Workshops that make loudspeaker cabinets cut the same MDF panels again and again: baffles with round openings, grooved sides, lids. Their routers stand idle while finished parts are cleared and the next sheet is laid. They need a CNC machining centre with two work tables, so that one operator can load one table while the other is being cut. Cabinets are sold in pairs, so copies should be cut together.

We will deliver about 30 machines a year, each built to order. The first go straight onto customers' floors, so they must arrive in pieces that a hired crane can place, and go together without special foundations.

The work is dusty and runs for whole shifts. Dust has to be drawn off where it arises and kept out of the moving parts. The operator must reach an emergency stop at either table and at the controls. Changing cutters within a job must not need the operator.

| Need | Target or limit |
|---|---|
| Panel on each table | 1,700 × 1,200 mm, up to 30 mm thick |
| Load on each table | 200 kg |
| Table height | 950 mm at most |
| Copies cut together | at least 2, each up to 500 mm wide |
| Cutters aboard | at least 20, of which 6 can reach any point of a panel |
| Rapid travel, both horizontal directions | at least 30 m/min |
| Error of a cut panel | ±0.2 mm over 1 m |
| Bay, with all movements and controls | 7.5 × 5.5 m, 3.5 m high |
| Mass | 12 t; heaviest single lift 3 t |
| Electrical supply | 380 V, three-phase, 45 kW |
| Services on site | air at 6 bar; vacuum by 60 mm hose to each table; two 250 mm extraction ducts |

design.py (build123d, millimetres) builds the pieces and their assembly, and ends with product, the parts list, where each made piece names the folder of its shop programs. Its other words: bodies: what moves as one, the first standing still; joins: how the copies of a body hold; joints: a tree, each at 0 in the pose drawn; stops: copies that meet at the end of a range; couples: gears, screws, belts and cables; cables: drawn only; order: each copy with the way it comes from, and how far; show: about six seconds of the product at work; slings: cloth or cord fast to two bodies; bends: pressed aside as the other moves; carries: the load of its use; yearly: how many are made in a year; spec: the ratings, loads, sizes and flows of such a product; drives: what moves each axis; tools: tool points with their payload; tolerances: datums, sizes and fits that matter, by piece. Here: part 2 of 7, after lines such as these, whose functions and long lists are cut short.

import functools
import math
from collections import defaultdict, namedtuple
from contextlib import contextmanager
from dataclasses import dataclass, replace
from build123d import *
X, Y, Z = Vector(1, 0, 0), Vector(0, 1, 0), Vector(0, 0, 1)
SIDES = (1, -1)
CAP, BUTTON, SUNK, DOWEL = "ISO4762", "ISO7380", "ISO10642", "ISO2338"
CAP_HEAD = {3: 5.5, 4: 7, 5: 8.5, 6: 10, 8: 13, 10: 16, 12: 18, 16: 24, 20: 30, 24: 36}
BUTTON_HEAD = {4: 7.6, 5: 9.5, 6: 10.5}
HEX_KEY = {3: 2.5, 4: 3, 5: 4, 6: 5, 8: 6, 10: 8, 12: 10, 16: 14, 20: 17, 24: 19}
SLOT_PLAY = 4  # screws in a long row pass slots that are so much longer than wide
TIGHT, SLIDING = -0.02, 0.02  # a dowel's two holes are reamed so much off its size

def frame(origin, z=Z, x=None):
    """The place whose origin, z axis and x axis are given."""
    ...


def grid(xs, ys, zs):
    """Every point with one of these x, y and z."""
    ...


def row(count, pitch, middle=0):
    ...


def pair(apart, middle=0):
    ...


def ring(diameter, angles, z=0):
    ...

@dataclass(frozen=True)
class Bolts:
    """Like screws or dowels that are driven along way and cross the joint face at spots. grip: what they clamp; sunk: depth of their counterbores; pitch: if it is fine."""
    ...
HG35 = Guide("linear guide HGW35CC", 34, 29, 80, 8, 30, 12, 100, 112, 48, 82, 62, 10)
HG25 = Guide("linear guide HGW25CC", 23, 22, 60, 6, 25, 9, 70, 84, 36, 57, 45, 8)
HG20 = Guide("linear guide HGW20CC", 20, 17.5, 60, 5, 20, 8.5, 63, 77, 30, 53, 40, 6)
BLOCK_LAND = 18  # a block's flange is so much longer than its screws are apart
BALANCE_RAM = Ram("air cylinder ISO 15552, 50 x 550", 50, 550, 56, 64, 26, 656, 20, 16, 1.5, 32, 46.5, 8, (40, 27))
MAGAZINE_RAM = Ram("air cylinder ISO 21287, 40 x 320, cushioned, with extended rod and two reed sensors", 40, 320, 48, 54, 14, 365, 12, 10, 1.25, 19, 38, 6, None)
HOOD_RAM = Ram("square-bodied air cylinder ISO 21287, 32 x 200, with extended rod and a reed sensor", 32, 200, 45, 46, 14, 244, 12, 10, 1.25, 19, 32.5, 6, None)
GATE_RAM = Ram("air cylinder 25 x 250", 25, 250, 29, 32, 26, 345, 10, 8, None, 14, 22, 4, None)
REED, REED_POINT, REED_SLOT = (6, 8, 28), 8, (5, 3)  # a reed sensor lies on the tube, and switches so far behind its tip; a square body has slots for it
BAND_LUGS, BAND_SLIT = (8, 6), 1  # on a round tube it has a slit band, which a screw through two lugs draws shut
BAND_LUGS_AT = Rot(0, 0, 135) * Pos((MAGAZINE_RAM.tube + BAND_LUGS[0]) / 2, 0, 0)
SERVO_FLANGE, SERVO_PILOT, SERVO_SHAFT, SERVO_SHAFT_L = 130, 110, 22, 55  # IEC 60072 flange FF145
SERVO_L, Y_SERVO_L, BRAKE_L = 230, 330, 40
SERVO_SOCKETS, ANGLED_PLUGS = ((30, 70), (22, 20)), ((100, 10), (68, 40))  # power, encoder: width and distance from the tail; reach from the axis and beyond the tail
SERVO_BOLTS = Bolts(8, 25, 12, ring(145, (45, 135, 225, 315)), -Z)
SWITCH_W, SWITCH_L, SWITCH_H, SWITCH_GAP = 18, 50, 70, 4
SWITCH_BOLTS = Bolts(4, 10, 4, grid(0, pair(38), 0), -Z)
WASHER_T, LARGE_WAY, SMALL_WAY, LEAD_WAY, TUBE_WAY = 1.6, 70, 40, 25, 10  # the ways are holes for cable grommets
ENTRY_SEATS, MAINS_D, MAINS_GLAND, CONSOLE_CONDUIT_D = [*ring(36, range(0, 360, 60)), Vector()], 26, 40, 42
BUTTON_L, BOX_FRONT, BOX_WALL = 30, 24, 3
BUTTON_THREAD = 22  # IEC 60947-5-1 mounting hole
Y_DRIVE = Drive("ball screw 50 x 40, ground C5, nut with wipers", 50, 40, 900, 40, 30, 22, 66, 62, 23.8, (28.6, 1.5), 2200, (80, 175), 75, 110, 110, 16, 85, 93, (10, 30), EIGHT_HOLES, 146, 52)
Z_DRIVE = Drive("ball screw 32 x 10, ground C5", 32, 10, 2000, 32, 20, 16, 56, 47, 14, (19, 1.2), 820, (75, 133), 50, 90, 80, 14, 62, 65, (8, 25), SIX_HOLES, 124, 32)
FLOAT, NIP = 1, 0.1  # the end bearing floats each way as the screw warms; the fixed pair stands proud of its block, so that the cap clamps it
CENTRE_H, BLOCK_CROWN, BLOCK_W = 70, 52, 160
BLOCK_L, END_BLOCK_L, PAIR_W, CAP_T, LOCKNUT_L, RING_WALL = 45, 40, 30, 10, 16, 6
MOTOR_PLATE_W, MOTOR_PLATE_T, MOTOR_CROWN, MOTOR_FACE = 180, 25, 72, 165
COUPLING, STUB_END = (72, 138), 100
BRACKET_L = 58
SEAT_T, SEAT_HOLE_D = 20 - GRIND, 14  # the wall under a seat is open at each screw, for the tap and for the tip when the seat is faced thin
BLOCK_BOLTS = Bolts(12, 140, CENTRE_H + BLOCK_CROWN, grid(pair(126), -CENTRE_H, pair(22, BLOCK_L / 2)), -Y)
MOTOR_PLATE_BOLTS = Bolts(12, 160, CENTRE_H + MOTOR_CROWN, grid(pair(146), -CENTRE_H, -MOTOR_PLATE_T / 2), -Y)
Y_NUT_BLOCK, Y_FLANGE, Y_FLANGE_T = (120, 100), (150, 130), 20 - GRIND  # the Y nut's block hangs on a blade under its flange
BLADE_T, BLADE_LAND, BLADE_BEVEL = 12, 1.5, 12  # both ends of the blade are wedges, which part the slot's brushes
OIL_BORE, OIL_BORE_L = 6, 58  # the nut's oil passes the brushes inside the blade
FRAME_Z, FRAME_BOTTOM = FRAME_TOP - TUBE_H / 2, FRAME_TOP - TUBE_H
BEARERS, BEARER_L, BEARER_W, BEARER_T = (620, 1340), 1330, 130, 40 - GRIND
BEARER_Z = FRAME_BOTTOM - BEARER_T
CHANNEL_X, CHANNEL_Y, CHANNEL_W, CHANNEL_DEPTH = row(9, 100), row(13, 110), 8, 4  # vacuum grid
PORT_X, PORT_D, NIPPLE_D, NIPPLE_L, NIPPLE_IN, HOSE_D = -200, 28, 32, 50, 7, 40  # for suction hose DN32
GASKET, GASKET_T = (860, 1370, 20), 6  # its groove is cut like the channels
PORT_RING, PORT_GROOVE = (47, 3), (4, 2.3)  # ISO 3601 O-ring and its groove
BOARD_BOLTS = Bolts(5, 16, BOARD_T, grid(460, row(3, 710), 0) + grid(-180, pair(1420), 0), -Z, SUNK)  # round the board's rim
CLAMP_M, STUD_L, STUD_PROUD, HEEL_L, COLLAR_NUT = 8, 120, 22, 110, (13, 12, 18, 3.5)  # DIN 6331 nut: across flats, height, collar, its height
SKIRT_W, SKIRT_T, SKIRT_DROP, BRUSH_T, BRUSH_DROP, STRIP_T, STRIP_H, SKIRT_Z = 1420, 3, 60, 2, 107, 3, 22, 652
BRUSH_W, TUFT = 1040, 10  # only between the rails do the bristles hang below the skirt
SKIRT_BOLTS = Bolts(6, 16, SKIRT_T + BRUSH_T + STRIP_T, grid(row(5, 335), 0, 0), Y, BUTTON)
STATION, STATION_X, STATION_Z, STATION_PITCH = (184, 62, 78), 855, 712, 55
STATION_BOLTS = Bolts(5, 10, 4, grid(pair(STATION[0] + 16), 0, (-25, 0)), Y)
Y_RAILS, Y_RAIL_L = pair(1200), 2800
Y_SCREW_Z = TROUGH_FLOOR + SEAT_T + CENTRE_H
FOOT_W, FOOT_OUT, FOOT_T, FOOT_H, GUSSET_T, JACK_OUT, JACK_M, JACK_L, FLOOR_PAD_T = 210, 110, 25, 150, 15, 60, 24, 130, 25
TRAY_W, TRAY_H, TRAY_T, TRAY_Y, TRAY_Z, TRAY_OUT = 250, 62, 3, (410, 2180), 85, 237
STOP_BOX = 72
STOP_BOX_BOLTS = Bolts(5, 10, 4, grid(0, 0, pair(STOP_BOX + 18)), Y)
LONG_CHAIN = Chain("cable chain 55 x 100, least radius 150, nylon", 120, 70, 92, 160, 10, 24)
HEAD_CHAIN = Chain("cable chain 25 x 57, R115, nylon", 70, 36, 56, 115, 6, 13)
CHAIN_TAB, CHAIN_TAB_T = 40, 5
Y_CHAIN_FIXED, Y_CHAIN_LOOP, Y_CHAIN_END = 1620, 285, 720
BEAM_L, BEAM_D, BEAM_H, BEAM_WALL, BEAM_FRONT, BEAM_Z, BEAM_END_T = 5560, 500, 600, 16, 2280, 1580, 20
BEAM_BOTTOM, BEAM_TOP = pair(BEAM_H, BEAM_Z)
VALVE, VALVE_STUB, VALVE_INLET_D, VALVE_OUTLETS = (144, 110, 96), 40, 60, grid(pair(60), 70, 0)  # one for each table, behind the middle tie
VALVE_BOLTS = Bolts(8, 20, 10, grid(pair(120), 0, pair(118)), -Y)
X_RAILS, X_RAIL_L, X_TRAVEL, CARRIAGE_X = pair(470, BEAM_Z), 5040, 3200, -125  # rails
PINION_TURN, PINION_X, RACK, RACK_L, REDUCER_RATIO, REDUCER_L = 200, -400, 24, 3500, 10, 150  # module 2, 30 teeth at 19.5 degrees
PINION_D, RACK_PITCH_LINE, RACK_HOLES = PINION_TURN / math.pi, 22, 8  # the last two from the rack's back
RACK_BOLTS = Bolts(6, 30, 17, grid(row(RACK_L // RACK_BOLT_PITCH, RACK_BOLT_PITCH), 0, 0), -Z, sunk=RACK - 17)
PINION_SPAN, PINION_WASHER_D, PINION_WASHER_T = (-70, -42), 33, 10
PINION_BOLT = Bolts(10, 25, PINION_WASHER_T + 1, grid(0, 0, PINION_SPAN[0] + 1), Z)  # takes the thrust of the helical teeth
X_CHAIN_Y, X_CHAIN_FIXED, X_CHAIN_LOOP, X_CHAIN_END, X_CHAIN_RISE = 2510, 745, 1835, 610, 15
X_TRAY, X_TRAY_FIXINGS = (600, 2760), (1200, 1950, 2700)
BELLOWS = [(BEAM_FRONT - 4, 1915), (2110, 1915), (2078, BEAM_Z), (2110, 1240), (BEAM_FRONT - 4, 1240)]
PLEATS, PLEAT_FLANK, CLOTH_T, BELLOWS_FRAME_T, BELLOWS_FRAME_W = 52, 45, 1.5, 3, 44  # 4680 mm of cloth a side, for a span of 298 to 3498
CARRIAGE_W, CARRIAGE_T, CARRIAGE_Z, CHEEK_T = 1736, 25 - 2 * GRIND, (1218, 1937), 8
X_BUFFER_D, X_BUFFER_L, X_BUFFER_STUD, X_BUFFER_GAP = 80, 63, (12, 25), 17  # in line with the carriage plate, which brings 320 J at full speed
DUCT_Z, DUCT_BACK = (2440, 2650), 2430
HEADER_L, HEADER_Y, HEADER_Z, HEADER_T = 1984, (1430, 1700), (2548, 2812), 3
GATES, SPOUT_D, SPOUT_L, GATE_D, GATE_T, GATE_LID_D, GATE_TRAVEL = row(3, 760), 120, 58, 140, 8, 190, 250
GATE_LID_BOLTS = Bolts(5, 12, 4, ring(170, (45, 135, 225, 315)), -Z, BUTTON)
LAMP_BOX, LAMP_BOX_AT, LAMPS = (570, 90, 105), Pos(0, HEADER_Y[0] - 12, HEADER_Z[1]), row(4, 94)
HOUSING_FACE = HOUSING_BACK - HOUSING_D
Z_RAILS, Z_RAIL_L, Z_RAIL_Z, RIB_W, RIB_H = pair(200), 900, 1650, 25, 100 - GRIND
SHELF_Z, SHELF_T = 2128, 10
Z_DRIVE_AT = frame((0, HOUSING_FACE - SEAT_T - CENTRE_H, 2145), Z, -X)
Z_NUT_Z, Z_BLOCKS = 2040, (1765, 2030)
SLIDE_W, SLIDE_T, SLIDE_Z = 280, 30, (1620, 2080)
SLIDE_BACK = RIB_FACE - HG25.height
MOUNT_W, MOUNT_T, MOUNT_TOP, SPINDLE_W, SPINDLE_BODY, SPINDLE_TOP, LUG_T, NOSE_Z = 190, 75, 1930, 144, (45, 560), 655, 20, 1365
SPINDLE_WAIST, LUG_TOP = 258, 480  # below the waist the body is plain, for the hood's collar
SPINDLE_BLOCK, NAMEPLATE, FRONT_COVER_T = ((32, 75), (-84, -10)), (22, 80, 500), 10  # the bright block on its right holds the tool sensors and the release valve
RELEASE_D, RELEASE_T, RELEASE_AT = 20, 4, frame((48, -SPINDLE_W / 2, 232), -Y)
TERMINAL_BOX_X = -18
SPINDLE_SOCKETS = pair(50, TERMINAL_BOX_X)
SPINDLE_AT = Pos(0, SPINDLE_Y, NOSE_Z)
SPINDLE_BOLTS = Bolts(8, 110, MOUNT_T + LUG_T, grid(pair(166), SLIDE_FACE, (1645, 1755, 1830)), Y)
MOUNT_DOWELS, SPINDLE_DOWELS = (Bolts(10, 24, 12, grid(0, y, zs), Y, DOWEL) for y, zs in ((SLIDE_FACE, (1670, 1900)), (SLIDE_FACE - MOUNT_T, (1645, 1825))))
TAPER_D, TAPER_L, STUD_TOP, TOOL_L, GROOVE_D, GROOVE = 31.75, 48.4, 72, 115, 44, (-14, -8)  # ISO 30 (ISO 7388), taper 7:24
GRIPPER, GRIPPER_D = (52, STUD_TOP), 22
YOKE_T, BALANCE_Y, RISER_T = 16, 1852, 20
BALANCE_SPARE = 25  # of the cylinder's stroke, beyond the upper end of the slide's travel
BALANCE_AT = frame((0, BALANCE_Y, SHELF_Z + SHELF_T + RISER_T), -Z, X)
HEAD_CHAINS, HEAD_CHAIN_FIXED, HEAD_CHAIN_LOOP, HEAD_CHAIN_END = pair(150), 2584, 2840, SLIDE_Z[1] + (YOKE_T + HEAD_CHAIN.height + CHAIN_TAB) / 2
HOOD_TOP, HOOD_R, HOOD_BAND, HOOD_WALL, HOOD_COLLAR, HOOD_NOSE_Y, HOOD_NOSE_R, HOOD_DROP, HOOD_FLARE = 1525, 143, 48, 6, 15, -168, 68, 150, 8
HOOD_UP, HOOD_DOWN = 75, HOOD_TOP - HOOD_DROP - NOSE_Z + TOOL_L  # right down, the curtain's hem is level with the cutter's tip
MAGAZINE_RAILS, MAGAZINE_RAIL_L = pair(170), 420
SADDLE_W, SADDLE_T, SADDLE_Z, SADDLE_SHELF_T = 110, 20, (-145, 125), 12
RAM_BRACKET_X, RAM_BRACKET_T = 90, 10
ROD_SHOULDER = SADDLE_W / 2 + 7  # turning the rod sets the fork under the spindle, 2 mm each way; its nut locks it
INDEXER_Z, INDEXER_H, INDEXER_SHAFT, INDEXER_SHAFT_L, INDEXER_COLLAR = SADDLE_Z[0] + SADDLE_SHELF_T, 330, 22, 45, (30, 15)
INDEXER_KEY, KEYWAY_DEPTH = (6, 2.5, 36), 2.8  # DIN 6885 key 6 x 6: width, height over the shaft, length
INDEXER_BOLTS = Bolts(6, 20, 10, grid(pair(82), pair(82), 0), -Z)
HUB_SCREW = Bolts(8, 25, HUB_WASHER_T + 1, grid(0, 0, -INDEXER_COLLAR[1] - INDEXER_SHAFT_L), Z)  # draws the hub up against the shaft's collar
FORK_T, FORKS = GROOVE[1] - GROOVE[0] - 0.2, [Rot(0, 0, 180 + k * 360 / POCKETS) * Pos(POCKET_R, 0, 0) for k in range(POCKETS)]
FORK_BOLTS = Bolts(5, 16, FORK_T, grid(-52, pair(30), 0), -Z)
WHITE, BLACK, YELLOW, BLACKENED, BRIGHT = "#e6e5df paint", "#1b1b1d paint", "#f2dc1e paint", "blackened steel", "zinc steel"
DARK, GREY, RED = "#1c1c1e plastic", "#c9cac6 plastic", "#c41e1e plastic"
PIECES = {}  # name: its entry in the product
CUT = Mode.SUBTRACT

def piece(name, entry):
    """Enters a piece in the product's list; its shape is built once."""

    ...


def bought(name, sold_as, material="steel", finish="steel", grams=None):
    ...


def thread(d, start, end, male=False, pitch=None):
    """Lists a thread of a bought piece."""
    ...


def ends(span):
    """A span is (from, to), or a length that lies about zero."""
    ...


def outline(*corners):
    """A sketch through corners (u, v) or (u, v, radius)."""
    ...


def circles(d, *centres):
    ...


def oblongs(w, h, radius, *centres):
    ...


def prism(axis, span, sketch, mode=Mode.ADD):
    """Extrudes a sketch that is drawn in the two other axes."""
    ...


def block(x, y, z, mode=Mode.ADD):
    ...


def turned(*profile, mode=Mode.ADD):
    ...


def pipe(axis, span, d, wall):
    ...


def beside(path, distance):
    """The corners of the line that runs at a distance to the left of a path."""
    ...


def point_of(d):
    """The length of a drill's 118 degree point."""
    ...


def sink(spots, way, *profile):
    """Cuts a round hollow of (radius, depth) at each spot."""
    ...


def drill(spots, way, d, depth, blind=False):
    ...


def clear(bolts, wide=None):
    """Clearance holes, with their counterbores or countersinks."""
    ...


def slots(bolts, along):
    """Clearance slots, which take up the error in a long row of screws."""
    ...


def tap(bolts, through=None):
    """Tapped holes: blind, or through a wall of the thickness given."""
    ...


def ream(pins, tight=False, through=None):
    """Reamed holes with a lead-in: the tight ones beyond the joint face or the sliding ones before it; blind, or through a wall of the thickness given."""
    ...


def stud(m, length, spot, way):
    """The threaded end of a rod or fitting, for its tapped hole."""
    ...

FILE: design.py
def rail_bolts(guide, length):
    return Bolts(guide.m, guide.length, guide.rail_h - guide.sunk, grid(row(round(length / guide.pitch), guide.pitch), 0, 0), -Z, sunk=guide.sunk)


def block_bolts(guide, length, grip, sunk=0):
    return Bolts(guide.block_m, length, grip, grid(pair(guide.along), pair(guide.across), guide.height), -Z, sunk=sunk)


def ram_bolts(ram, length, grip, rear=False):
    return Bolts(ram.m, length, grip, grid(pair(ram.square), pair(ram.square), -ram.length * rear), Z if rear else -Z)


def end_bolts(drive):
    return Bolts(12, CENTRE_H + drive.end_crown + 18, CENTRE_H + drive.end_crown, grid(pair(drive.bracket_w - 38), -CENTRE_H, -END_BLOCK_L / 2), -Y)


def seat_holes(drive, place, wall):
    """Holes through the wall that a drive's three seats are welded on."""
    for bolts in (BLOCK_BOLTS, MOTOR_PLATE_BOLTS.at(Pos(0, 0, MOTOR_FACE)), end_bolts(drive).at(Pos(0, 0, -drive.span))):
        under = bolts.at(place * Pos(0, -SEAT_T, 0))
        drill(under.spots, under.way, SEAT_HOLE_D, wall)


def cap_bolts(drive):
    return Bolts(6, 20, CAP_T, ring(drive.bearing + 18, (45, 135, 225, 315)), -Z)


def nut_bolts(drive):
    return Bolts(*drive.screws, drive.flange_t, ring(drive.circle, drive.angles), -Z)  # DIN 69051-5 flange


def chain_bolts(chain, packing=0):
    return Bolts(6, 16, CHAIN_TAB_T + packing, grid(-chain.height / 2 - CHAIN_TAB / 2, pair(chain.width / 2), -packing), -Z)


def device_bolts(device):
    return Bolts(5, 10, 5, grid(0, 0, pair(device.size[2] + 18)), -Y)


def tray_bolts(out):
    return Bolts(6, 12, TRAY_T, grid(pair(60, out), 0, 0), -Z, BUTTON)


Y_BLOCK_BOLTS, X_BLOCK_BOLTS = block_bolts(HG35, 55, BEARER_T), block_bolts(HG35, 40, CARRIAGE_T)
Z_BLOCK_BOLTS, SADDLE_BOLTS = block_bolts(HG25, 30, 20, SLIDE_T - 20), block_bolts(HG20, 30, SADDLE_T)
Y_NUT_AT, Z_NUT_AT = frame((0, BEARERS[0] + BRACKET_L / 2, Y_SCREW_Z), Y, -X), frame((0, Z_DRIVE_AT.position.Y, Z_NUT_Z), Z, -X)
Y_REACH, Z_REACH = BEARER_Z - Y_SCREW_Z, Z_DRIVE_AT.position.Y - SLIDE_BACK
Y_BRACKET_BOLTS = Bolts(10, 55, BEARER_T, grid(pair(116), Y_REACH, pair(90, -BRACKET_L / 2)), -Y)
BLADE_H, BLADE_AT = Y_REACH - Y_FLANGE_T - Y_NUT_BLOCK[1] / 2, frame((0, Y_NUT_BLOCK[1] / 2, -BRACKET_L / 2), -X, Z)
BLADE_OUTLET = X * (BRACKET_L + Y_DRIVE.flange_t) / 2
BLADE_INLET = BLADE_OUTLET + (0, OIL_BORE_L, BLADE_T / 2)
Z_BRACKET_BOLTS = Bolts(8, 30, 20, grid(pair(98), Z_REACH, pair(34, -BRACKET_L / 2)), -Y, sunk=SLIDE_T - 20)
BALANCE_BOLTS, MAGAZINE_RAM_BOLTS = ram_bolts(BALANCE_RAM, 40, SHELF_T + RISER_T), ram_bolts(MAGAZINE_RAM, 20, RAM_BRACKET_T)
BAND_BOLT = Bolts(3, 6, (BAND_LUGS[1] + BAND_SLIT) / 2, grid(0, -BAND_SLIT / 2, 0), -Y).at(BAND_LUGS_AT)
HOOD_RAM_BOLTS, GATE_RAM_BOLTS = ram_bolts(HOOD_RAM, 20, HOOD_WALL + WASHER_T, rear=True), replace(ram_bolts(GATE_RAM, 10, 4), head=SUNK)
Y_CHAIN_AT = Pos(0, Y_CHAIN_FIXED, TRAY_T) * Rot(0, 0, -90)
X_CHAIN_AT = Pos(X_CHAIN_FIXED, X_CHAIN_Y, BEAM_TOP + TRAY_T)
HEAD_CHAINS_AT = [frame((x, HOUSING_FACE, HEAD_CHAIN_FIXED), -Y, Z) for x in HEAD_CHAINS]
X_TRAY_BOLTS = Bolts(4, 12, TRAY_T, grid(X_TRAY_FIXINGS, X_CHAIN_Y, BEAM_TOP), -Z, SUNK)
CHAIN_TRAY_BOLTS = replace(X_TRAY_BOLTS, spots=grid(pair(60), 0, 0))


def chain_pins(chain, lower, upper, rise=0):
    """The pins (x, z) of a cable chain: from its fixed end along x, round the bend, and back, rising by an angle."""
    turn, middle = math.radians(180 - rise), chain.height / 2 + chain.radius
    length = lower + turn * chain.radius + upper
    count, pins = round(length / chain.pitch), []
    for run in (k * length / count for k in range(count + 1)):
        angle = min(max((run - lower) / chain.radius, 0), turn)
        rest = run - lower - angle * chain.radius
        pins.append((lower + chain.radius * math.sin(angle) + rest * math.cos(angle), middle - chain.radius * math.cos(angle) + rest * math.sin(angle)))
    return pins


X_PINS = chain_pins(LONG_CHAIN._replace(radius=150), X_CHAIN_LOOP - X_CHAIN_FIXED, X_CHAIN_LOOP - X_CHAIN_END + 85, X_CHAIN_RISE)
Y_PINS = chain_pins(LONG_CHAIN, Y_CHAIN_FIXED - Y_CHAIN_LOOP, Y_CHAIN_END - Y_CHAIN_LOOP)
HEAD_PINS = chain_pins(HEAD_CHAIN, HEAD_CHAIN_LOOP - HEAD_CHAIN_FIXED, HEAD_CHAIN_LOOP - HEAD_CHAIN_END)


def chain_end(chain, pins, side):
    """The place of the moving end's bracket: on the last link's inner side (1) or outer side (-1)."""
    last, before = (Vector(x, 0, z) for x, z in pins[:-3:-1])
    along = (before - last).normalized()
    inward = along.cross(Y) * side
    return frame(last - inward * (chain.height / 2 + CHAIN_TAB_T), inward, along)


X_CHAIN_END_AT, Y_CHAIN_END_AT = X_CHAIN_AT * chain_end(LONG_CHAIN, X_PINS, -1), Y_CHAIN_AT * chain_end(LONG_CHAIN, Y_PINS, -1)
HEAD_CHAIN_ENDS = [place * chain_end(HEAD_CHAIN, HEAD_PINS, 1) for place in HEAD_CHAINS_AT]
DRIVER_T = 20
X_DRIVER_BOLTS = Bolts(8, 16, 3, grid(pair(36, chain_bolts(LONG_CHAIN).spots[0].X), X_CHAIN_Y - DUCT_BACK, -DRIVER_T / 2), -Y)


# ================================================================ bought pieces
@functools.cache
def screw(head, m, length):
    """The maker of one standard screw."""
    name = {CAP: "Cap screw", BUTTON: "Button screw", SUNK: "Countersunk screw"}[head]

    @piece(f"{name} M{m}x{length}", {"bought": f"{head} M{m}x{length}", "finish": BLACKENED if head == CAP else BRIGHT})
    def make_screw():
        if head == CAP:
            top, key = [(m / 2, 0), (CAP_HEAD[m] / 2, 0), (CAP_HEAD[m] / 2, m), (0, m)], HEX_KEY[m]
        elif head == BUTTON:
            top, key = [(m / 2, 0), (BUTTON_HEAD[m] / 2, 0), (BUTTON_HEAD[m] / 2, 0.15 * m), (0.45 * m, 0.55 * m), (0, 0.55 * m)], HEX_KEY[m - 1]
        else:
            top, key = [(m / 2, -0.62 * m), (1.12 * m, 0), (0, 0)], HEX_KEY[round(0.8 * m)]
        with BuildPart() as part:
            turned((0, -length), (m / 2, -length), *top)
            with BuildSketch(Plane.XY.offset(top[-1][1])):
                RegularPolygon(key / 2, 6, major_radius=False)
            extrude(amount=-0.4 * m, mode=CUT)
        return part.part

    return make_screw


PIECES[screw(SUNK, BOARD_BOLTS.m, BOARD_BOLTS.length).piece].update(material="PA6", finish="#e6e3da plastic")  # the cutter skims them with the board


@functools.cache
def dowel_pin(d, length):
    """The maker of one standard dowel."""

    @piece(f"Dowel {d}x{length}", {"bought": f"{DOWEL} {d}x{length}", "finish": "steel"})
    def make_dowel():
        with BuildPart() as part:
            prism("z", (0, length), circles(d))
            chamfer(part.edges().filter_by(GeomType.CIRCLE), d / 10)
        return part.part

    return make_dowel


def nut(m, across, height):
    with BuildPart() as part:
        with BuildSketch():
            RegularPolygon(across / 2, 6, major_radius=False)
            Circle(m / 2, mode=CUT)
        extrude(amount=height)
    return part.part


@piece("Nut M5", {"bought": "ISO4032 M5", "finish": BRIGHT})
def make_nut_m5():
    return nut(5, 8, 4.7)


@piece("Nut M6", {"bought": "ISO4032 M6", "finish": BRIGHT})
def make_nut_m6():
    return nut(6, 10, 5.2)


@piece("Thin nut M8", {"bought": "ISO4035 M8", "finish": BRIGHT})
def make_thin_nut_m8():
    return nut(8, 13, 4)


@piece("Thin nut M10", {"bought": "ISO4035 M10x1.25", "finish": BRIGHT})
def make_thin_nut_m10():
    return nut(10, 16, 5)


@piece("Thin nut M16", {"bought": "ISO4035 M16x1.5", "finish": BRIGHT})
def make_thin_nut_m16():
    return nut(16, 24, 8)


@piece("Thin nut M24", {"bought": "ISO4035 M24", "finish": BRIGHT})
def make_thin_nut_m24():
    return nut(24, 36, 12)


@piece("Washer M6", {"bought": "ISO7089 M6", "finish": BRIGHT})
def make_washer_m6():
    return sleeve(6.4, 12, WASHER_T)


def weld_nut(m, across, height):
    with BuildPart() as part:
        turned((0, 0), (across / 2, 0), (across / 2, 1.2), (0.7 * m, 1.2), (0.7 * m, height), (0, height))
        tap(stud(m, 0, (0, 0, 0), Z), through=height)
    return part.part


@bought("Weld nut M4", "weld nut with a round base, M4")
def make_weld_nut_m4():
    return weld_nut(4, 15, 4)


@bought("Weld nut M5", "weld nut with a round base, M5")
def make_weld_nut_m5():
    return weld_nut(5, 18, 5)


@bought("Weld nut M6", "weld nut with a round base, M6")
def make_weld_nut_m6():
    return weld_nut(6, 19, 6)


def grommet(hole):
    """A flanged bush that is squeezed into its hole."""
    bore_r, r = hole / 2 - 3, hole / 2 * 1.025
    with BuildPart() as part:
        turned((bore_r, -8), (r - 1.5, -8), (r, -6), (r, 0), (bore_r + 8, 0), (bore_r + 8, 3), (bore_r, 3, 2))
    return part.part


@bought("Large grommet", "rubber cable grommet for a 70 mm hole", "rubber", "black rubber")
def make_large_grommet():
    return grommet(LARGE_WAY)


@bought("Small grommet", "rubber cable grommet for a 40 mm hole", "rubber", "black rubber")
def make_small_grommet():
    return grommet(SMALL_WAY)


@bought("Lead grommet", "rubber cable grommet for a 25 mm hole", "rubber", "black rubber")
def make_lead_grommet():
    return grommet(LEAD_WAY)


@bought("Oil line grommet", "rubber cable grommet for a 10 mm hole", "rubber", "black rubber")
def make_oil_line_grommet():
    return grommet(TUBE_WAY)


def cable_entry(d, seats):
    """A grommet with a web that closes round its cables and holds them."""
    with BuildPart() as part:
        add(grommet(LARGE_WAY))
        prism("z", (-3, 1), circles(LARGE_WAY - 4))
        prism("z", (-3, 1), circles(d, *seats), CUT)
    return part.part


@bought("Cable entry", "rubber grommet with strain relief for seven cables, 70 mm hole", "rubber", "black rubber")
def make_cable_entry():
    return cable_entry(13.2, ENTRY_SEATS)


@bought("Conduit entry", "rubber grommet for a 42 mm conduit, 70 mm hole", "rubber", "black rubber")
def make_conduit_entry():
    return cable_entry(CONSOLE_CONDUIT_D + 0.4, ())


def rail_section(guide, play=0):
    w, h, waist = guide.rail_w / 2 + play, guide.rail_h, guide.rail_w / 8
    half = [(w, 0), (w, 0.35 * h), (w - waist, 0.55 * h), (w, 0.75 * h), (w, h + play)]
    return outline(*half, *((-u, v) for u, v in half[::-1]))


def rail(guide, length):
    with BuildPart() as part:
        prism("x", length, rail_section(guide))
        clear(rail_bolts(guide, length))
    return part.part


def guide_block(guide):
    """A flange block with its end caps and wipers."""
    with BuildPart() as part:
        block(guide.along + BLOCK_LAND, guide.block_w, (guide.height * 0.55, guide.height))
        block(guide.block_l, guide.rail_w * 2, (guide.height / 6, guide.height - 2))
        prism("x", guide.block_l, rail_section(guide, 0.05), CUT)
        tap(block_bolts(guide, 0, 0), through=guide.height * 0.45)
    return part.part


@bought("Y rail", HG35.name + ", table")
def make_y_rail():
    return rail(HG35, Y_RAIL_L)


@bought("Y block", HG35.name + ", table", grams=1560)
def make_y_block():
    return guide_block(HG35)


@bought("X rail", HG35.name + ", beam")
def make_x_rail():
    return rail(HG35, X_RAIL_L)


@bought("X block", HG35.name + ", beam", grams=1560)
def make_x_block():
    return guide_block(HG35)


@bought("Z rail", HG25.name)
def make_z_rail():
    return rail(HG25, Z_RAIL_L)


@bought("Z block", HG25.name, grams=590)
def make_z_block():
    return guide_block(HG25)


@bought("Magazine rail", HG20.name)
def make_magazine_rail():
    return rail(HG20, MAGAZINE_RAIL_L)


@bought("Magazine block", HG20.name, grams=400)
def make_magazine_block():
    return guide_block(HG20)


def servo(length, angled=False):
    """Flange, pilot, stator pack, encoder cap, and the keyed sockets for power and encoder; angled ones carry their plugs, which point to the tail."""
    with BuildPart() as part:
        prism("z", (0, SERVO_BOLTS.grip), oblongs(SERVO_FLANGE, SERVO_FLANGE, 8))
        prism("z", (-5, 0), circles(SERVO_PILOT - 0.04))
        with BuildSketch():
            RegularPolygon(SERVO_FLANGE / 2 - 1, 8, major_radius=False, rotation=22.5)
        extrude(amount=length - 40)
        prism("z", (length - 40, length), circles(100))
        for (d, back), (out, beyond) in zip(SERVO_SOCKETS, ANGLED_PLUGS):
            prism("x", (0, out if angled else 88), circles(d, (0, length - back)))
            if angled:
                prism("z", (length - back - d / 2 - 1, length + beyond), circles(d + 2, (out, 0)))
        prism("z", (-5, length - 60), circles(SERVO_SHAFT + 0.1), CUT)
        clear(SERVO_BOLTS)
    return part.part


def servo_shaft():
    with BuildPart() as part:
        prism("z", (-SERVO_SHAFT_L, SERVO_L - 61), circles(SERVO_SHAFT))
        chamfer(part.edges().sort_by(Axis.Z)[0], 1)
    return part.part


Y_SERVO = "AC servo motor 380 V 2.9 kW, 23.3 Nm, 1200 rpm, with 17-bit absolute encoder and angled plugs"
X_SERVO = "AC servo motor 380 V 2 kW, 9.5 Nm, 2000 rpm, with 17-bit absolute encoder"
Z_SERVO = "AC servo motor 380 V 1.7 kW, 8 Nm, 2000 rpm, with 17-bit absolute encoder and 24 V spring brake"


@bought("Y motor", Y_SERVO, finish=BLACK, grams=20500)
def make_y_motor():
    return servo(Y_SERVO_L, angled=True)


@bought("Y rotor", Y_SERVO)
def make_y_rotor():
    return servo_shaft()


@bought("X motor", X_SERVO, finish=BLACK, grams=11500)
def make_x_motor():
    return servo(SERVO_L)


@bought("X rotor", X_SERVO)
def make_x_rotor():
    return servo_shaft()


@bought("Z motor", Z_SERVO, finish=BLACK, grams=11800)
def make_z_motor():
    return servo(SERVO_L + BRAKE_L)


@bought("Z rotor", Z_SERVO)
def make_z_rotor():
    return servo_shaft()


def ball_screw(drive):
    """The shaft with its floating journal (k5) and circlip groove, its fixed journal, the locknut's thread and the stub for the coupling."""
    seat, shoulder, neck = FLOAT - drive.span - END_BLOCK_L, BLOCK_L - PAIR_W, BLOCK_L + LOCKNUT_L + 3
    tail, groove, g = seat + drive.end_width, seat - drive.clip[1] - 0.1, drive.clip[0] / 2
    r, c, j, k, s = drive.d / 2, drive.collar / 2, drive.journal / 2, drive.journal / 2 + 0.005, drive.stub / 2
    start, end = FLOAT - drive.span, -FLOAT
    track = [(c, start), (r, start + r - c), (r, end - r + c), (c, end)] if r > c else []  # it steps down to two collars, which bear on the inner rings alone
    with BuildPart() as part:
        turned((0, seat - 5), (k - 1, seat - 5), (k, seat - 4), (k, groove), (g, groove), (g, seat), (k, seat), (k, tail), (c, tail), *track, (c, shoulder), (j, shoulder),
               (j, neck - 1), (j - 1, neck), (s, neck), (s, STUB_END - 1), (s - 1, STUB_END), (0, STUB_END))
        thread(drive.journal, (0, 0, neck), (0, 0, BLOCK_L - 3), male=True, pitch=drive.journal / 20)
    return part.part


def circlip(drive):
    d, t = drive.clip
    with BuildPart() as part:
        prism("z", (-t, 0), circles(drive.journal + 5))
        prism("z", (-t, 0), circles(d), CUT)
        block((0, d), 3, (-t, 0), CUT)
    return part.part


def ball_nut(drive):
    with BuildPart() as part:
        prism("z", (0, drive.flange_t), circles(drive.flange))
        block(drive.flange, drive.flats, (0, drive.flange_t), Mode.INTERSECT)
        prism("z", (drive.flange_t - drive.nut_l, 0), circles(drive.nut_d - 0.04))
        prism("z", 2 * drive.nut_l, circles(drive.d + 0.1), CUT)
        clear(nut_bolts(drive))
    return part.part


def sleeve(inside, outside, length):
    with BuildPart() as part:
        pipe("z", (0, length), outside, (outside - inside) / 2)
    return part.part


def raceway(drive, width, play=0):
    """Where a bearing's rings meet."""
    r, (near, far) = drive.journal / 2 + RING_WALL + play, pair(width / 2 + 2 * play, width / 2)
    return [(r, 0), (r, near), (r + 2, near), (r + 2, far), (r, far), (r, width)]


def inner_ring(drive, width):
    with BuildPart() as part:
        turned((drive.journal / 2, 0), *raceway(drive, width), (drive.journal / 2, width))
    return part.part


def outer_ring(drive, width):
    with BuildPart() as part:
        turned((drive.bearing / 2, 0), *raceway(drive, width, 0.05), (drive.bearing / 2, width))
    return part.part


def locknut(drive):
    with BuildPart() as part:
        pipe("z", (0, LOCKNUT_L), drive.journal + 2 * RING_WALL, RING_WALL)
        with Locations((0, 0, LOCKNUT_L)), PolarLocations(drive.journal / 2 + RING_WALL, 4):
            Box(4, 5, 12, mode=CUT)
        thread(drive.journal, (0, 0, LOCKNUT_L), (0, 0, 0), pitch=drive.journal / 20)
    return part.part


def coupling(drive):
    """Two slit clamping hubs with a steel bellows between them."""
    r, length = drive.coupling / 2, COUPLING[1] - COUPLING[0]
    waves = [(r - 4 + 3 * (k % 2), z) for k, z in enumerate(row(7, 3, length / 2))]
    with BuildPart() as part:
        turned((drive.stub / 2, 0), (r, 0), (r, 24), *waves, (r, length - 24), (r, length), (SERVO_SHAFT / 2, length), (SERVO_SHAFT / 2, length / 2 + 1), (drive.stub / 2, length / 2))
        prism("x", (0, r), oblongs(1.5, 20, 0, (0, 10), (0, length - 10)), CUT)
    return part.part


@bought("Y ball screw", Y_DRIVE.name)
def make_y_ball_screw():
    return ball_screw(Y_DRIVE)


@bought("Y ball nut", Y_DRIVE.name)
def make_y_ball_nut():
    return ball_nut(Y_DRIVE)


@bought("Z ball screw", Z_DRIVE.name)
def make_z_ball_screw():
    return ball_screw(Z_DRIVE)


@bought("Z ball nut", Z_DRIVE.name)
def make_z_ball_nut():
    return ball_nut(Z_DRIVE)


Y_PAIR, Z_PAIR = "sealed angular contact ball bearing pair 30TAC62 DB", "sealed angular contact ball bearing pair 20TAC47 DF"
Y_RADIAL, Z_RADIAL = "sealed double-row ball bearing 3206-2RS", "sealed ball bearing 6204-2RS"


@bought("Y thrust bearing inner", Y_PAIR)
def make_y_thrust_bearing_inner():
    return inner_ring(Y_DRIVE, PAIR_W)


@bought("Y thrust bearing outer", Y_PAIR)
def make_y_thrust_bearing_outer():
    return outer_ring(Y_DRIVE, PAIR_W)


@bought("Y end bearing inner", Y_RADIAL)
def make_y_end_bearing_inner():
    return inner_ring(Y_DRIVE, Y_DRIVE.end_width)


@bought("Y end bearing outer", Y_RADIAL)
def make_y_end_bearing_outer():
    return outer_ring(Y_DRIVE, Y_DRIVE.end_width)


@bought("Z thrust bearing inner", Z_PAIR)
def make_z_thrust_bearing_inner():
    return inner_ring(Z_DRIVE, PAIR_W)


@bought("Z thrust bearing outer", Z_PAIR)
def make_z_thrust_bearing_outer():
    return outer_ring(Z_DRIVE, PAIR_W)

@bought("Z end bearing inner", Z_RADIAL)
def make_z_end_bearing_inner():
    return inner_ring(Z_DRIVE, Z_DRIVE.end_width)


@bought("Z end bearing outer", Z_RADIAL)
def make_z_end_bearing_outer():
    return outer_ring(Z_DRIVE, Z_DRIVE.end_width)


@bought("Y locknut", "precision locknut M30 x 1.5", finish=BLACKENED)
def make_y_locknut():
    return locknut(Y_DRIVE)


@bought("Z locknut", "precision locknut M20 x 1", finish=BLACKENED)
def make_z_locknut():
    return locknut(Z_DRIVE)


@bought("Y coupling", "bellows coupling with clamp hubs, 22 / 22, 80 Nm", "aluminium", "aluminium")
def make_y_coupling():
    return coupling(Y_DRIVE)


@bought("Z coupling", "bellows coupling with clamp hubs, 16 / 22, 40 Nm", "aluminium", "aluminium")
def make_z_coupling():
    return coupling(Z_DRIVE)


@bought("Y circlip", "circlip DIN 471, 30 x 1.5", "spring steel", BLACKENED)
def make_y_circlip():
    return circlip(Y_DRIVE)


@bought("Z circlip", "circlip DIN 471, 20 x 1.2", "spring steel", BLACKENED)
def make_z_circlip():
    return circlip(Z_DRIVE)


BUFFER, ORANGE = "polyurethane buffer tube, 95 Shore A", "#d9822b plastic"


def buffer_tube(drive, end):
    """Grips the screw beside a bearing block; the nut meets it about 15 mm beyond its travel."""
    return sleeve(drive.d - 1, drive.nut_d, drive.buffers[end])


@bought("Y rear buffer", BUFFER + ", 75 x 80", "TPU", ORANGE)
def make_y_rear_buffer():
    return buffer_tube(Y_DRIVE, 0)


@bought("Y front buffer", BUFFER + ", 75 x 175", "TPU", ORANGE)
def make_y_front_buffer():
    return buffer_tube(Y_DRIVE, 1)


@bought("Z upper buffer", BUFFER + ", 50 x 75", "TPU", ORANGE)
def make_z_upper_buffer():
    return buffer_tube(Z_DRIVE, 0)


@bought("Z lower buffer", BUFFER + ", 50 x 133", "TPU", "#e9e5dc plastic")
def make_z_lower_buffer():
    return buffer_tube(Z_DRIVE, 1)


@bought("X buffer", "rubber crane buffer 80 x 63, 400 J at 40 kN, stud M12", finish="black rubber", grams=600)
def make_x_buffer():
    m, length = X_BUFFER_STUD
    with BuildPart() as part:
        turned((0, -length), (m / 2, -length), (m / 2, 0), (X_BUFFER_D / 2, 0), (X_BUFFER_D / 2, X_BUFFER_L, 12), (0, X_BUFFER_L))
        thread(m, (0, 0, 0), (0, 0, -length), male=True)
    return part.part


REDUCER, RACK_SET = "planetary reducer 120, 10:1, with clamp hub", "rack and pinion set, helical, module 2, 30 teeth, ground"


@bought("X reducer", REDUCER, finish="aluminium", grams=6000)
def make_x_reducer():
    with BuildPart() as part:
        prism("z", (0, SERVO_BOLTS.grip), oblongs(SERVO_FLANGE, SERVO_FLANGE, 8))
        prism("z", (-15, REDUCER_L), circles(SERVO_PILOT))
        prism("z", (REDUCER_L - 18, REDUCER_L), oblongs(SERVO_FLANGE, SERVO_FLANGE, 20, Rot(0, 0, 45)))
        prism("z", (REDUCER_L - 6, REDUCER_L), circles(SERVO_PILOT), CUT)
        prism("z", (-15, REDUCER_L), circles(40.1), CUT)
        clear(SERVO_BOLTS)
        tap(SERVO_BOLTS.at(Pos(0, 0, REDUCER_L) * Rot(0, 0, 45)), through=18)
    return part.part


@bought("X reducer output", REDUCER, grams=1500)
def make_x_reducer_output():
    with BuildPart() as part:
        turned((0, -69), (11.5, -69), (12.5, -68), (12.5, -42), (20, -42), (20, 80), (0, 80))
        prism("z", (60, 80), circles(16.1), CUT)
        block((0, 15.5), 8, (-67, -45))  # DIN 6885 key 8 x 7
        tap(PINION_BOLT)
    return part.part


@bought("X reducer input", REDUCER, grams=400)
def make_x_reducer_input():
    with BuildPart() as part:
        turned((0, 60.2), (8, 60.2), (8, 80.2), (20, 80.2), (20, REDUCER_L - 8), (SERVO_SHAFT / 2, REDUCER_L - 8), (SERVO_SHAFT / 2, 92), (0, 92))
        block((0, 20), 1.5, (110, REDUCER_L), CUT)
    return part.part


@bought("X pinion", RACK_SET)
def make_x_pinion():
    with BuildPart() as part:
        pipe("z", PINION_SPAN, PINION_D, PINION_D / 2 - 12.5)
        block((0, 15.8), 8, PINION_SPAN, CUT)
    return part.part


@bought("X rack", RACK_SET)
def make_x_rack():
    with BuildPart() as part:
        block(RACK_L, (-RACK_HOLES, RACK_PITCH_LINE - RACK_HOLES - 0.05), (0, RACK))
        clear(RACK_BOLTS)
    return part.part


@bought("Limit sensor", "inductive proximity sensor 24 V, 8 mm range, break output, with screw terminals", "PBT", "#e0b020 plastic", 60)
def make_limit_sensor():
    with BuildPart() as part:
        block(SWITCH_W, SWITCH_L, (0, SWITCH_BOLTS.grip))
        block(SWITCH_W, SWITCH_W, (0, SWITCH_H))
        clear(SWITCH_BOLTS)
    return part.part


def barrel(ram, bolts):
    """An air cylinder's tube and end caps; the rod leaves at z = 0."""
    with BuildPart() as part:
        prism("z", (-ram.length, 0), circles(ram.tube))
        for span in ((-ram.cap_l, 0), (-ram.length, ram.cap_l - ram.length)):
            prism("z", span, oblongs(ram.cap, ram.cap, 4))
        if ram.boss:
            prism("z", (0, ram.boss[1]), circles(ram.boss[0]))
        prism("z", (10 - ram.length, ram.cap), circles(ram.rod + 0.1), CUT)
        tap(bolts)
    return part.part


def piston_rod(ram, stands_out):
    """The rod, from its shoulder; stands_out: how far the shoulder is from the cylinder when drawn in."""
    tail = 15 - ram.length - stands_out
    with BuildPart() as part:
        turned((0, tail), (ram.rod / 2, tail), (ram.rod / 2, 0), (ram.tip_m / 2, 0), (ram.tip_m / 2, ram.tip), (0, ram.tip))
        thread(ram.tip_m, (0, 0, 0), (0, 0, ram.tip), male=True, pitch=ram.pitch)
    return part.part


def reed_places(ram):
    """The two sensors, tips outward, switch where the piston's magnet stands, drawn in and run out."""
    return pair(ram.stroke + 2 * REED_POINT - REED[2], -ram.length / 2)


def reed_sensor(ram):
    """On its band round the cylinder's tube"""
    high, wide, long = REED
    with BuildPart() as part:
        prism("z", wide, circles(ram.tube + 2))
        block((0, ram.tube / 2 + high), wide, long)
        prism("z", wide, oblongs(*BAND_LUGS, 0, BAND_LUGS_AT))
        prism("z", long, circles(ram.tube), CUT)
        prism("z", wide, oblongs(2 * BAND_LUGS[0], BAND_SLIT, 0, BAND_LUGS_AT), CUT)
        clear(BAND_BOLT)
        tap(BAND_BOLT, through=BAND_BOLT.length - BAND_BOLT.grip)
    return part.part


@bought("Balance cylinder", BALANCE_RAM.name, "aluminium", "aluminium", 2600)
def make_balance_cylinder():
    return barrel(BALANCE_RAM, BALANCE_BOLTS)


@bought("Balance rod", BALANCE_RAM.name, finish="chrome")
def make_balance_rod():
    return piston_rod(BALANCE_RAM, BALANCE_AT.position.Z - SLIDE_Z[1] - YOKE_T - BALANCE_SPARE)


@bought("Magazine cylinder", MAGAZINE_RAM.name, "aluminium", "aluminium", 1400)
def make_magazine_cylinder():
    return barrel(MAGAZINE_RAM, MAGAZINE_RAM_BOLTS)


@bought("Magazine rod", MAGAZINE_RAM.name, finish="chrome")
def make_magazine_rod():
    return piston_rod(MAGAZINE_RAM, RAM_BRACKET_X + RAM_BRACKET_T - ROD_SHOULDER)


@bought("Magazine sensor", MAGAZINE_RAM.name, "PA6", DARK, 15)
def make_magazine_sensor():
    return reed_sensor(MAGAZINE_RAM)


@bought("Hood cylinder", HOOD_RAM.name, "aluminium", "aluminium", 700)
def make_hood_cylinder():
    """A square block with a sensor slot along each side; the rod leaves at z = 0."""
    ram, (wide, deep) = HOOD_RAM, REED_SLOT
    with BuildPart() as part:
        prism("z", (-ram.length, 0), oblongs(ram.tube, ram.tube, 2))
        prism("z", (-ram.length, 0), oblongs(2 * deep, wide, 0, *PolarLocations(ram.tube / 2, 4).locations), CUT)
        for span in ((-ram.cap_l, 0), (-ram.length, ram.cap_l - ram.length)):
            prism("z", span, oblongs(ram.cap, ram.cap, 2))
        prism("z", (10 - ram.length, 0), circles(ram.rod + 0.1), CUT)
        tap(HOOD_RAM_BOLTS)
    return part.part


@bought("Hood rod", HOOD_RAM.name, finish="chrome")
def make_hood_rod():
    return piston_rod(HOOD_RAM, MOUNT_TOP - HOOD_TOP - HOOD_RAM.length - HOOD_UP)


@bought("Hood sensor", HOOD_RAM.name, "PA6", DARK, 15)
def make_hood_sensor():
    """Its foot is clamped in the cylinder's slot"""
    (high, wide, long), face = REED, HOOD_RAM.tube / 2
    with BuildPart() as part:
        block((face, face + high), wide, long)
        block((face - REED_SLOT[1], face), REED_SLOT[0], long)
    return part.part


@bought("Gate cylinder", GATE_RAM.name, "stainless steel", "aluminium", 380)
def make_gate_cylinder():
    return barrel(GATE_RAM, GATE_RAM_BOLTS)


@bought("Gate rod", GATE_RAM.name, finish="chrome")
def make_gate_rod():
    return piston_rod(GATE_RAM, HEADER_Z[1] + GATE_LID_BOLTS.grip - HEADER_Z[0] - HEADER_T - GATE_T - GATE_TRAVEL)


SPINDLE = "air-cooled spindle motor 380 V 8 kW, 24000 rpm, ISO 30, with spring tool clamp, fan, thermistor and tool sensors"


def taper_shank():
    """(radius, z) of the ISO 30 taper and its pull stud."""
    return [(TAPER_D / 2, 0), (TAPER_D / 2 - TAPER_L * 7 / 48, TAPER_L), (6, TAPER_L), (6, STUD_TOP), (0, STUD_TOP)]


@bought("Spindle", SPINDLE, "aluminium", "aluminium", 19000)
def make_spindle():
    """The lower dowel places it; the upper one stands in a slot, and only keeps it upright."""
    (across, deep), pins = SPINDLE_BLOCK, SPINDLE_DOWELS.at(SPINDLE_AT.inverse())
    (_, back, upper), slot = pins.spots[1], pins.m + SLIDING
    with BuildPart() as part:
        turned((0, 4), (42, 4), (50, 12), (50, 30), (62, 36), (62, SPINDLE_BODY[0]), (0, SPINDLE_BODY[0]))
        prism("z", SPINDLE_BODY, oblongs(SPINDLE_W, SPINDLE_W, 12))
        prism("z", SPINDLE_BODY, oblongs(6, 6, 0, *grid(pair(SPINDLE_W), row(5, 18), 0)), CUT)
        block(MOUNT_W, (SPINDLE_W / 2 - LUG_T, SPINDLE_W / 2), (SLIDE_Z[0] + 8 - NOSE_Z, LUG_TOP))
        block(across, deep, (SPINDLE_WAIST, SPINDLE_BODY[1]))
        prism("y", pair(3, deep[0]), oblongs(*NAMEPLATE[:2], 3, (sum(across) / 2, NAMEPLATE[2])), CUT)
        sink([RELEASE_AT.position], Y, (RELEASE_D / 2, 0), (RELEASE_D / 2, RELEASE_T), (0, RELEASE_T))
        prism("z", (0, 400), circles(56.1), CUT)
        clear(SPINDLE_BOLTS.at(SPINDLE_AT.inverse()))
        ream(replace(pins, spots=pins.spots[:1]))
        prism("y", (back - pins.grip - 2, back), oblongs(slot + SLOT_PLAY, slot, slot / 2, Pos(0, upper) * Rot(0, 0, 90)), CUT)
    return part.part


@bought("Spindle cowl", SPINDLE, "aluminium", BLACK, 4000)
def make_spindle_cowl():
    """Fan cowl over the release cylinder, the front cover, and the terminal box with its two sockets."""
    with BuildPart() as part:
        prism("z", (SPINDLE_BODY[1], SPINDLE_TOP), oblongs(SPINDLE_W, SPINDLE_W, 24))
        prism("z", (SPINDLE_TOP - 4, SPINDLE_TOP), oblongs(96, 8, 4, *grid(0, row(6, 16), 0)), CUT)
        block((-SPINDLE_W / 2, SPINDLE_BLOCK[0][0]), (-SPINDLE_W / 2 - FRONT_COVER_T, -SPINDLE_W / 2), (SPINDLE_WAIST, SPINDLE_TOP - 20))
        block(pair(96, TERMINAL_BOX_X), (-SPINDLE_W / 2 - 44, -SPINDLE_W / 2), (385, 520))
        prism("z", (520, 545), circles(32, *grid(SPINDLE_SOCKETS, -SPINDLE_W / 2 - 24, 0)))
    return part.part


@bought("Release button", SPINDLE, "PC", "#2c9a48 plastic")
def make_release_button():
    """Lets the tool go by hand; it lies flush, so that the hood's collar passes it."""
    with BuildPart() as part:
        prism("z", (-RELEASE_T, 0), circles(RELEASE_D))
    return part.part


@bought("Spindle shaft", SPINDLE, grams=6000)
def make_spindle_shaft():
    with BuildPart() as part:
        turned(*taper_shank(), (0, 399), (28, 399), (28, 0))
        prism("z", GRIPPER, circles(GRIPPER_D), CUT)
    return part.part


@bought("Drawbar gripper", SPINDLE)
def make_drawbar_gripper():
    """The slit collet that the drawbar's springs shut on the pull stud."""
    with BuildPart() as part:
        pipe("z", GRIPPER, GRIPPER_D, GRIPPER_D / 2 - 6)
        block((0, GRIPPER_D), 1.5, GRIPPER, CUT)
    return part.part


@bought("Tool holder", "tool holder ISO 30 ER32 with pull stud and a 12 mm carbide router cutter", grams=750)
def make_tool_holder():
    with BuildPart() as part:
        turned((0, -TOOL_L), (6, -TOOL_L), (6, -62), (20, -62), (25, -57), (25, -38), (20, -38), (20, -19), (25, -19), (25, GROOVE[0]),
               (GROOVE_D / 2, GROOVE[0]), (GROOVE_D / 2, GROOVE[1]), (25, GROOVE[1]), (25, -3), (TAPER_D / 2, -3), *taper_shank())
        for side in SIDES:
            prism("z", (-TOOL_L, 35 - TOOL_L), outline((2 * side, 0), (7 * side, side), (3 * side, 7 * side)), CUT)  # flutes
    return part.part


@bought("Tool fork", "ISO 30 spring tool fork", "acetal (POM)", DARK)
def make_tool_fork():
    with BuildPart() as part:
        prism("z", (0, FORK_T), outline((-64, -24), (-20, -29), (12, -27), (12, 27), (-20, 29), (-64, 24)))
        prism("z", (0, FORK_T), circles(GROOVE_D + 0.05), CUT)
        mouth = GROOVE_D / 2 - 0.5
        prism("z", (0, FORK_T), outline((0, -mouth), (6, -mouth), (12, -mouth - 3), (12, mouth + 3), (6, mouth), (0, mouth)), CUT)
        clear(FORK_BOLTS)
    return part.part


INDEXER = "geared servo motor 24 V 100 W with 100:1 planetary gearbox, multi-turn absolute encoder and built-in fieldbus driver"


@bought("Carousel motor", INDEXER, "aluminium", "#77797c paint", 4200)
def make_carousel_motor():
    with BuildPart() as part:
        prism("z", (0, INDEXER_BOLTS.grip), oblongs(100, 100, 6))
        turned((0, -4), (30, -4), (30, 0), (45, 0), (45, 120), (40, 120), (40, INDEXER_H - 70), (52, INDEXER_H - 70), (52, INDEXER_H, 6), (0, INDEXER_H))
        prism("z", (-4, 80), circles(INDEXER_COLLAR[0] + 0.1), CUT)
        clear(INDEXER_BOLTS)
    return part.part


@bought("Carousel motor shaft", INDEXER)
def make_carousel_motor_shaft():
    (collar, shoulder), (wide, proud, long) = INDEXER_COLLAR, INDEXER_KEY
    with BuildPart() as part:
        prism("z", (-shoulder - INDEXER_SHAFT_L, 0), circles(INDEXER_SHAFT - 0.02))
        chamfer(part.edges().sort_by(Axis.Z)[0], 1)
        prism("z", (-shoulder, 79), circles(collar))
        block((0, INDEXER_SHAFT / 2 + proud), wide, pair(long, -shoulder - INDEXER_SHAFT_L / 2))
        tap(HUB_SCREW)
    return part.part


def cable_chain(chain, pins):
    """Side links, cross bars and the bracket of the fixed end."""
    h, links = chain.height / 2, []
    for a, b in zip(pins, pins[1:]):
        links.append(Pos((a[0] + b[0]) / 2, (a[1] + b[1]) / 2) * Rot(0, 0, math.degrees(math.atan2(b[1] - a[1], b[0] - a[0]))))
    reach = chain.pitch / 2
    with BuildSketch() as cheeks:
        with Locations(*links):
            Polygon((-reach - 0.4 * h, 0), (0.15 * h - reach, -h), (reach - 0.15 * h, -h), (reach + 0.4 * h, 0), (reach - 0.15 * h, h), (0.15 * h - reach, h), align=None)
    with BuildPart() as part:
        for side in SIDES:
            prism("y", (side * (chain.width / 2 - chain.wall), side * chain.width / 2), cheeks.sketch)
        prism("y", chain.width - chain.wall, oblongs(0.45 * chain.pitch, 4, 0, *(link * Pos(0, side * (h - 3)) for link in links for side in SIDES)))
        block((-h - CHAIN_TAB, h / 2), chain.width, (0, CHAIN_TAB_T))
        block((-200, 2000), chain.width, (-h, 0), CUT)
        prism("y", chain.width, circles(chain.pin, *pins[1:-1]), CUT)
        clear(chain_bolts(chain))
    return part.part


def chain_bracket(chain):
    """The moving end's bracket."""
    with BuildPart() as part:
        block((-chain.height / 2 - CHAIN_TAB, chain.height / 4), chain.width, (0, CHAIN_TAB_T))
        clear(chain_bolts(chain))
    return part.part


@bought("Chain end", LONG_CHAIN.name, "PA6", DARK)
def make_chain_end():
    return chain_bracket(LONG_CHAIN)


@bought("Head chain end", HEAD_CHAIN.name, "PA6", DARK)
def make_head_chain_end():
    return chain_bracket(HEAD_CHAIN)


@bought("X chain", LONG_CHAIN.name, "PA6", DARK)
def make_x_chain():
    return cable_chain(LONG_CHAIN, X_PINS)


@bought("Y chain", LONG_CHAIN.name, "PA6", DARK)
def make_y_chain():
    return cable_chain(LONG_CHAIN, Y_PINS)


@bought("Chain pin", LONG_CHAIN.name, "PA6", "#f0d030 plastic")
def make_chain_pin():
    with BuildPart() as part:
        prism("y", LONG_CHAIN.wall + 1, circles(LONG_CHAIN.pin))
    return part.part


@bought("Head chain", HEAD_CHAIN.name, "PA6", DARK)
def make_head_chain():
    return cable_chain(HEAD_CHAIN, HEAD_PINS)


@bought("Head chain pins", HEAD_CHAIN.name, "PA6", "#f0d030 plastic")
def make_head_chain_pins():
    with BuildPart() as part:
        prism("y", (-1, 0), outline(*beside(HEAD_PINS[1:-1], 1), *beside(HEAD_PINS[1:-1], -1)[::-1]))
        prism("y", (0, HEAD_CHAIN.wall + 0.4), circles(HEAD_CHAIN.pin, *HEAD_PINS[1:-1]))
    return part.part


def bellows_span(side):
    return ends((CARRIAGE_X + side * (CARRIAGE_W / 2 + CHEEK_T + BELLOWS_FRAME_T), side * (BEAM_L / 2 - BELLOWS_FRAME_T)))


def bellows(side):
    start, end = bellows_span(side)
    step = (end - start) / PLEATS / 2
    folds = [outline(*beside(BELLOWS, depth), *beside(BELLOWS, depth + CLOTH_T)[::-1]).face() for depth in (0, math.sqrt(PLEAT_FLANK**2 - step**2))]
    with BuildPart() as part:
        loft([folds[k % 2].moved(Plane.YZ.offset(k * step).location) for k in range(2 * PLEATS + 1)], ruled=True, clean=False)
    return part.part


@bought("Right bellows", "pleated way cover of coated fabric with stiffened folds, 52 of 45 mm, 260 to 3900 long, right", "fabric", "#141415 plastic", 4000)
def make_right_bellows():
    return bellows(1)


@bought("Left bellows", "pleated way cover of coated fabric with stiffened folds, 52 of 45 mm, 260 to 3900 long, left", "fabric", "#141415 plastic", 4000)
def make_left_bellows():
    return bellows(-1)


@bought("Jack screw", "socket head levelling screw M24 x 130 with cone point", finish=BRIGHT)
def make_jack_screw():
    r = JACK_M / 2
    with BuildPart() as part:
        turned((0, 0), (r, point_of(JACK_M)), (r, JACK_L), (CAP_HEAD[JACK_M] / 2, JACK_L), (CAP_HEAD[JACK_M] / 2, JACK_L + JACK_M, 2), (0, JACK_L + JACK_M))
        with BuildSketch(Plane.XY.offset(JACK_L + JACK_M)):
            RegularPolygon(HEX_KEY[JACK_M] / 2, 6, major_radius=False)
        extrude(amount=-r, mode=CUT)
        thread(JACK_M, (0, 0, JACK_L), (0, 0, r), male=True)
    return part.part


@bought("Stop screw", "hexagon head screw M8 x 110, threaded to the head, DIN 933", finish=BLACKENED)
def make_stop_screw():
    """Jacks the finger's heel up, and so presses its nose down."""
    with BuildPart() as part:
        with BuildSketch():
            RegularPolygon(6.5, 6, major_radius=False)
        extrude(amount=5.3)
        prism("z", (-HEEL_L, 0), circles(CLAMP_M))
        thread(CLAMP_M, (0, 0, 0), (0, 0, -HEEL_L), male=True)
    return part.part


@bought("Stop stud", "stud bolt M8 x 120, DIN 976", finish=BLACKENED)
def make_stop_stud():
    with BuildPart() as part:
        prism("z", (-STUD_L, 0), circles(CLAMP_M))
        chamfer(part.edges().filter_by(GeomType.CIRCLE), 1)
        thread(CLAMP_M, (0, 0, 0), (0, 0, -STUD_L), male=True)
    return part.part


@bought("Collar nut", "hexagon nut with collar M8, DIN 6331", finish=BLACKENED)
def make_collar_nut():
    across, height, collar, rim = COLLAR_NUT
    with BuildPart() as part:
        add(nut(CLAMP_M, across, height))
        pipe("z", (0, rim), collar, (collar - CLAMP_M) / 2)
        thread(CLAMP_M, (0, 0, 0), (0, 0, height))
    return part.part


def gasket_band():
    w, h, radius = GASKET
    outer, inner = (oblongs(w + grown, h + grown, radius + grown / 2) for grown in (CHANNEL_W, -CHANNEL_W))
    return outer - inner


@bought("Table gasket", "closed-cell EPDM foam strip 8 x 6, joined to a ring", "foam", "black rubber")
def make_table_gasket():
    with BuildPart() as part:
        prism("z", GASKET_T, gasket_band())
    return part.part


@bought("Port O-ring", "ORING {}x{}".format(*PORT_RING), "rubber NBR", "black rubber")
def make_port_o_ring():
    with BuildPart() as part:
        Torus(sum(PORT_RING) / 2, PORT_RING[1] / 2)
    return part.part


@bought("Vacuum valve", "twin 3/2 vacuum solenoid valve DN32, 24 V 20 W, latching, with vacuum switch", "aluminium", "aluminium", 4200)
def make_vacuum_valve():
    w, d, h = VALVE
    with BuildPart() as part:
        prism("y", (0, VALVE_BOLTS.grip), oblongs(w, h + 44, 8))
        prism("y", (0, d), oblongs(w, h, 8))
        prism("y", (d, d + VALVE_STUB), circles(VALVE_INLET_D))
        prism("z", h + 2 * VALVE_STUB, circles(NIPPLE_D, *VALVE_OUTLETS))  # hose stubs below, solenoids above
        clear(VALVE_BOLTS)
    return part.part


@bought("Brush", "strip brush with a flat back, nylon bristles, both ends trimmed short", "PA6", "#25262b plastic", 450)
def make_brush():
    back = (-SKIRT_T - BRUSH_T, -SKIRT_T)
    tufts = [(x, back[0] - 2 - 5 * (k % 2)) for k, x in enumerate(row(SKIRT_W // TUFT + 1, TUFT))]
    with BuildPart() as part:
        block(SKIRT_W, back, STRIP_H + 2)
        prism("z", (-BRUSH_DROP, -STRIP_H / 2 - 1), outline(*tufts, (SKIRT_W / 2, back[1]), (-SKIRT_W / 2, back[1])))
        for side in SIDES:
            block((side * BRUSH_W / 2, side * SKIRT_W / 2), (-20, 0), (-BRUSH_DROP, -SKIRT_DROP), CUT)
        slots(SKIRT_BOLTS, X)
    return part.part


def button_holes(spots, way, depth=BOX_FRONT):
    sink(spots, way, (BUTTON_THREAD / 2, 0), (BUTTON_THREAD / 2, depth), (0, depth))
    for spot in spots:
        thread(BUTTON_THREAD, spot, spot + way * depth, pitch=1)


def push_button(*head, packing=0):
    with BuildPart() as part:
        turned((0, -BUTTON_L), (BUTTON_THREAD / 2, -BUTTON_L), (BUTTON_THREAD / 2, packing), *head)
        thread(BUTTON_THREAD, (0, 0, packing), (0, 0, -BUTTON_L), male=True, pitch=1)
    return part.part


STATION_HOLES = grid(row(3, STATION_PITCH), -STATION[1], 0)
LAMP_HOLES = grid(LAMPS, -LAMP_BOX[1] / 2, LAMP_BOX[2] / 2)
LAMP_INLET, LEAD_GLAND = (205, 25), (24, 25)
CONSOLE_STOP = Vector(-190, -10, 8)


@bought("Button station", "control station enclosure, three 22 mm holes", "ABS", GREY, 350)
def make_button_station():
    with BuildPart() as part:
        prism("y", (-STATION[1], 0), oblongs(STATION[0], STATION[2], 8))
        block(STATION[0] + 30, (-STATION_BOLTS.grip, 0), (-34, 9))
        block(STATION[0] - 4 * BOX_WALL, (BOX_FRONT - STATION[1], -BOX_WALL), STATION[2] - 4 * BOX_WALL, CUT)
        drill(grid(0, 0, FRAME_Z - STATION_Z), -Y, 16, BOX_WALL)
        button_holes(STATION_HOLES, Y)
        clear(STATION_BOLTS)
    return part.part


@bought("Stop box", "emergency stop enclosure, yellow, one 22 mm hole", "ABS", "#f0cf1c plastic", 200)
def make_stop_box():
    depth, inside = STATION[1], STOP_BOX - 4 * BOX_WALL
    with BuildPart() as part:
        block(STOP_BOX, (-depth, 0), STOP_BOX)
        block(30, (-STOP_BOX_BOLTS.grip, 0), STOP_BOX + 36)
        block(inside, (BOX_FRONT - depth, -BOX_WALL), inside, CUT)
        drill(grid(0, 0, 0), -Y, 16, BOX_WALL)
        button_holes(grid(0, -depth, 0), Y)
        clear(STOP_BOX_BOLTS)
    return part.part


@bought("Emergency stop", "emergency stop button 22 mm, two break contacts, 24 V", "PC", RED, 70)
def make_emergency_stop():
    return push_button((14, 2), (14, 18), (20, 18), (20, 32, 7), (0, 32), packing=2)


@bought("Stop collar", "emergency stop shroud 60 mm", "PC", "#f0cf1c plastic")
def make_stop_collar():
    with BuildPart() as part:
        turned((11.2, 0), (30, 0), (32, 22), (29, 22), (27, 2), (11.2, 2))
    return part.part


@bought("Red button", "push button 22 mm, red, 24 V", "PC", RED, 40)
def make_red_button():
    return push_button((15, 0), (15, 9), (12, 9), (12, 13, 2), (0, 13))


@bought("Green button", "push button 22 mm, green, 24 V", "PC", "#22dba0 plastic", 40)
def make_green_button():
    return push_button((15, 0), (15, 9), (12, 9), (12, 13, 2), (0, 13))


@bought("Pilot lamp", "LED pilot lamp 22 mm, red, 24 V 0.5 W", "PC", RED, 25)
def make_pilot_lamp():
    return push_button((17, 0), (17, 16, 9), (0, 16))
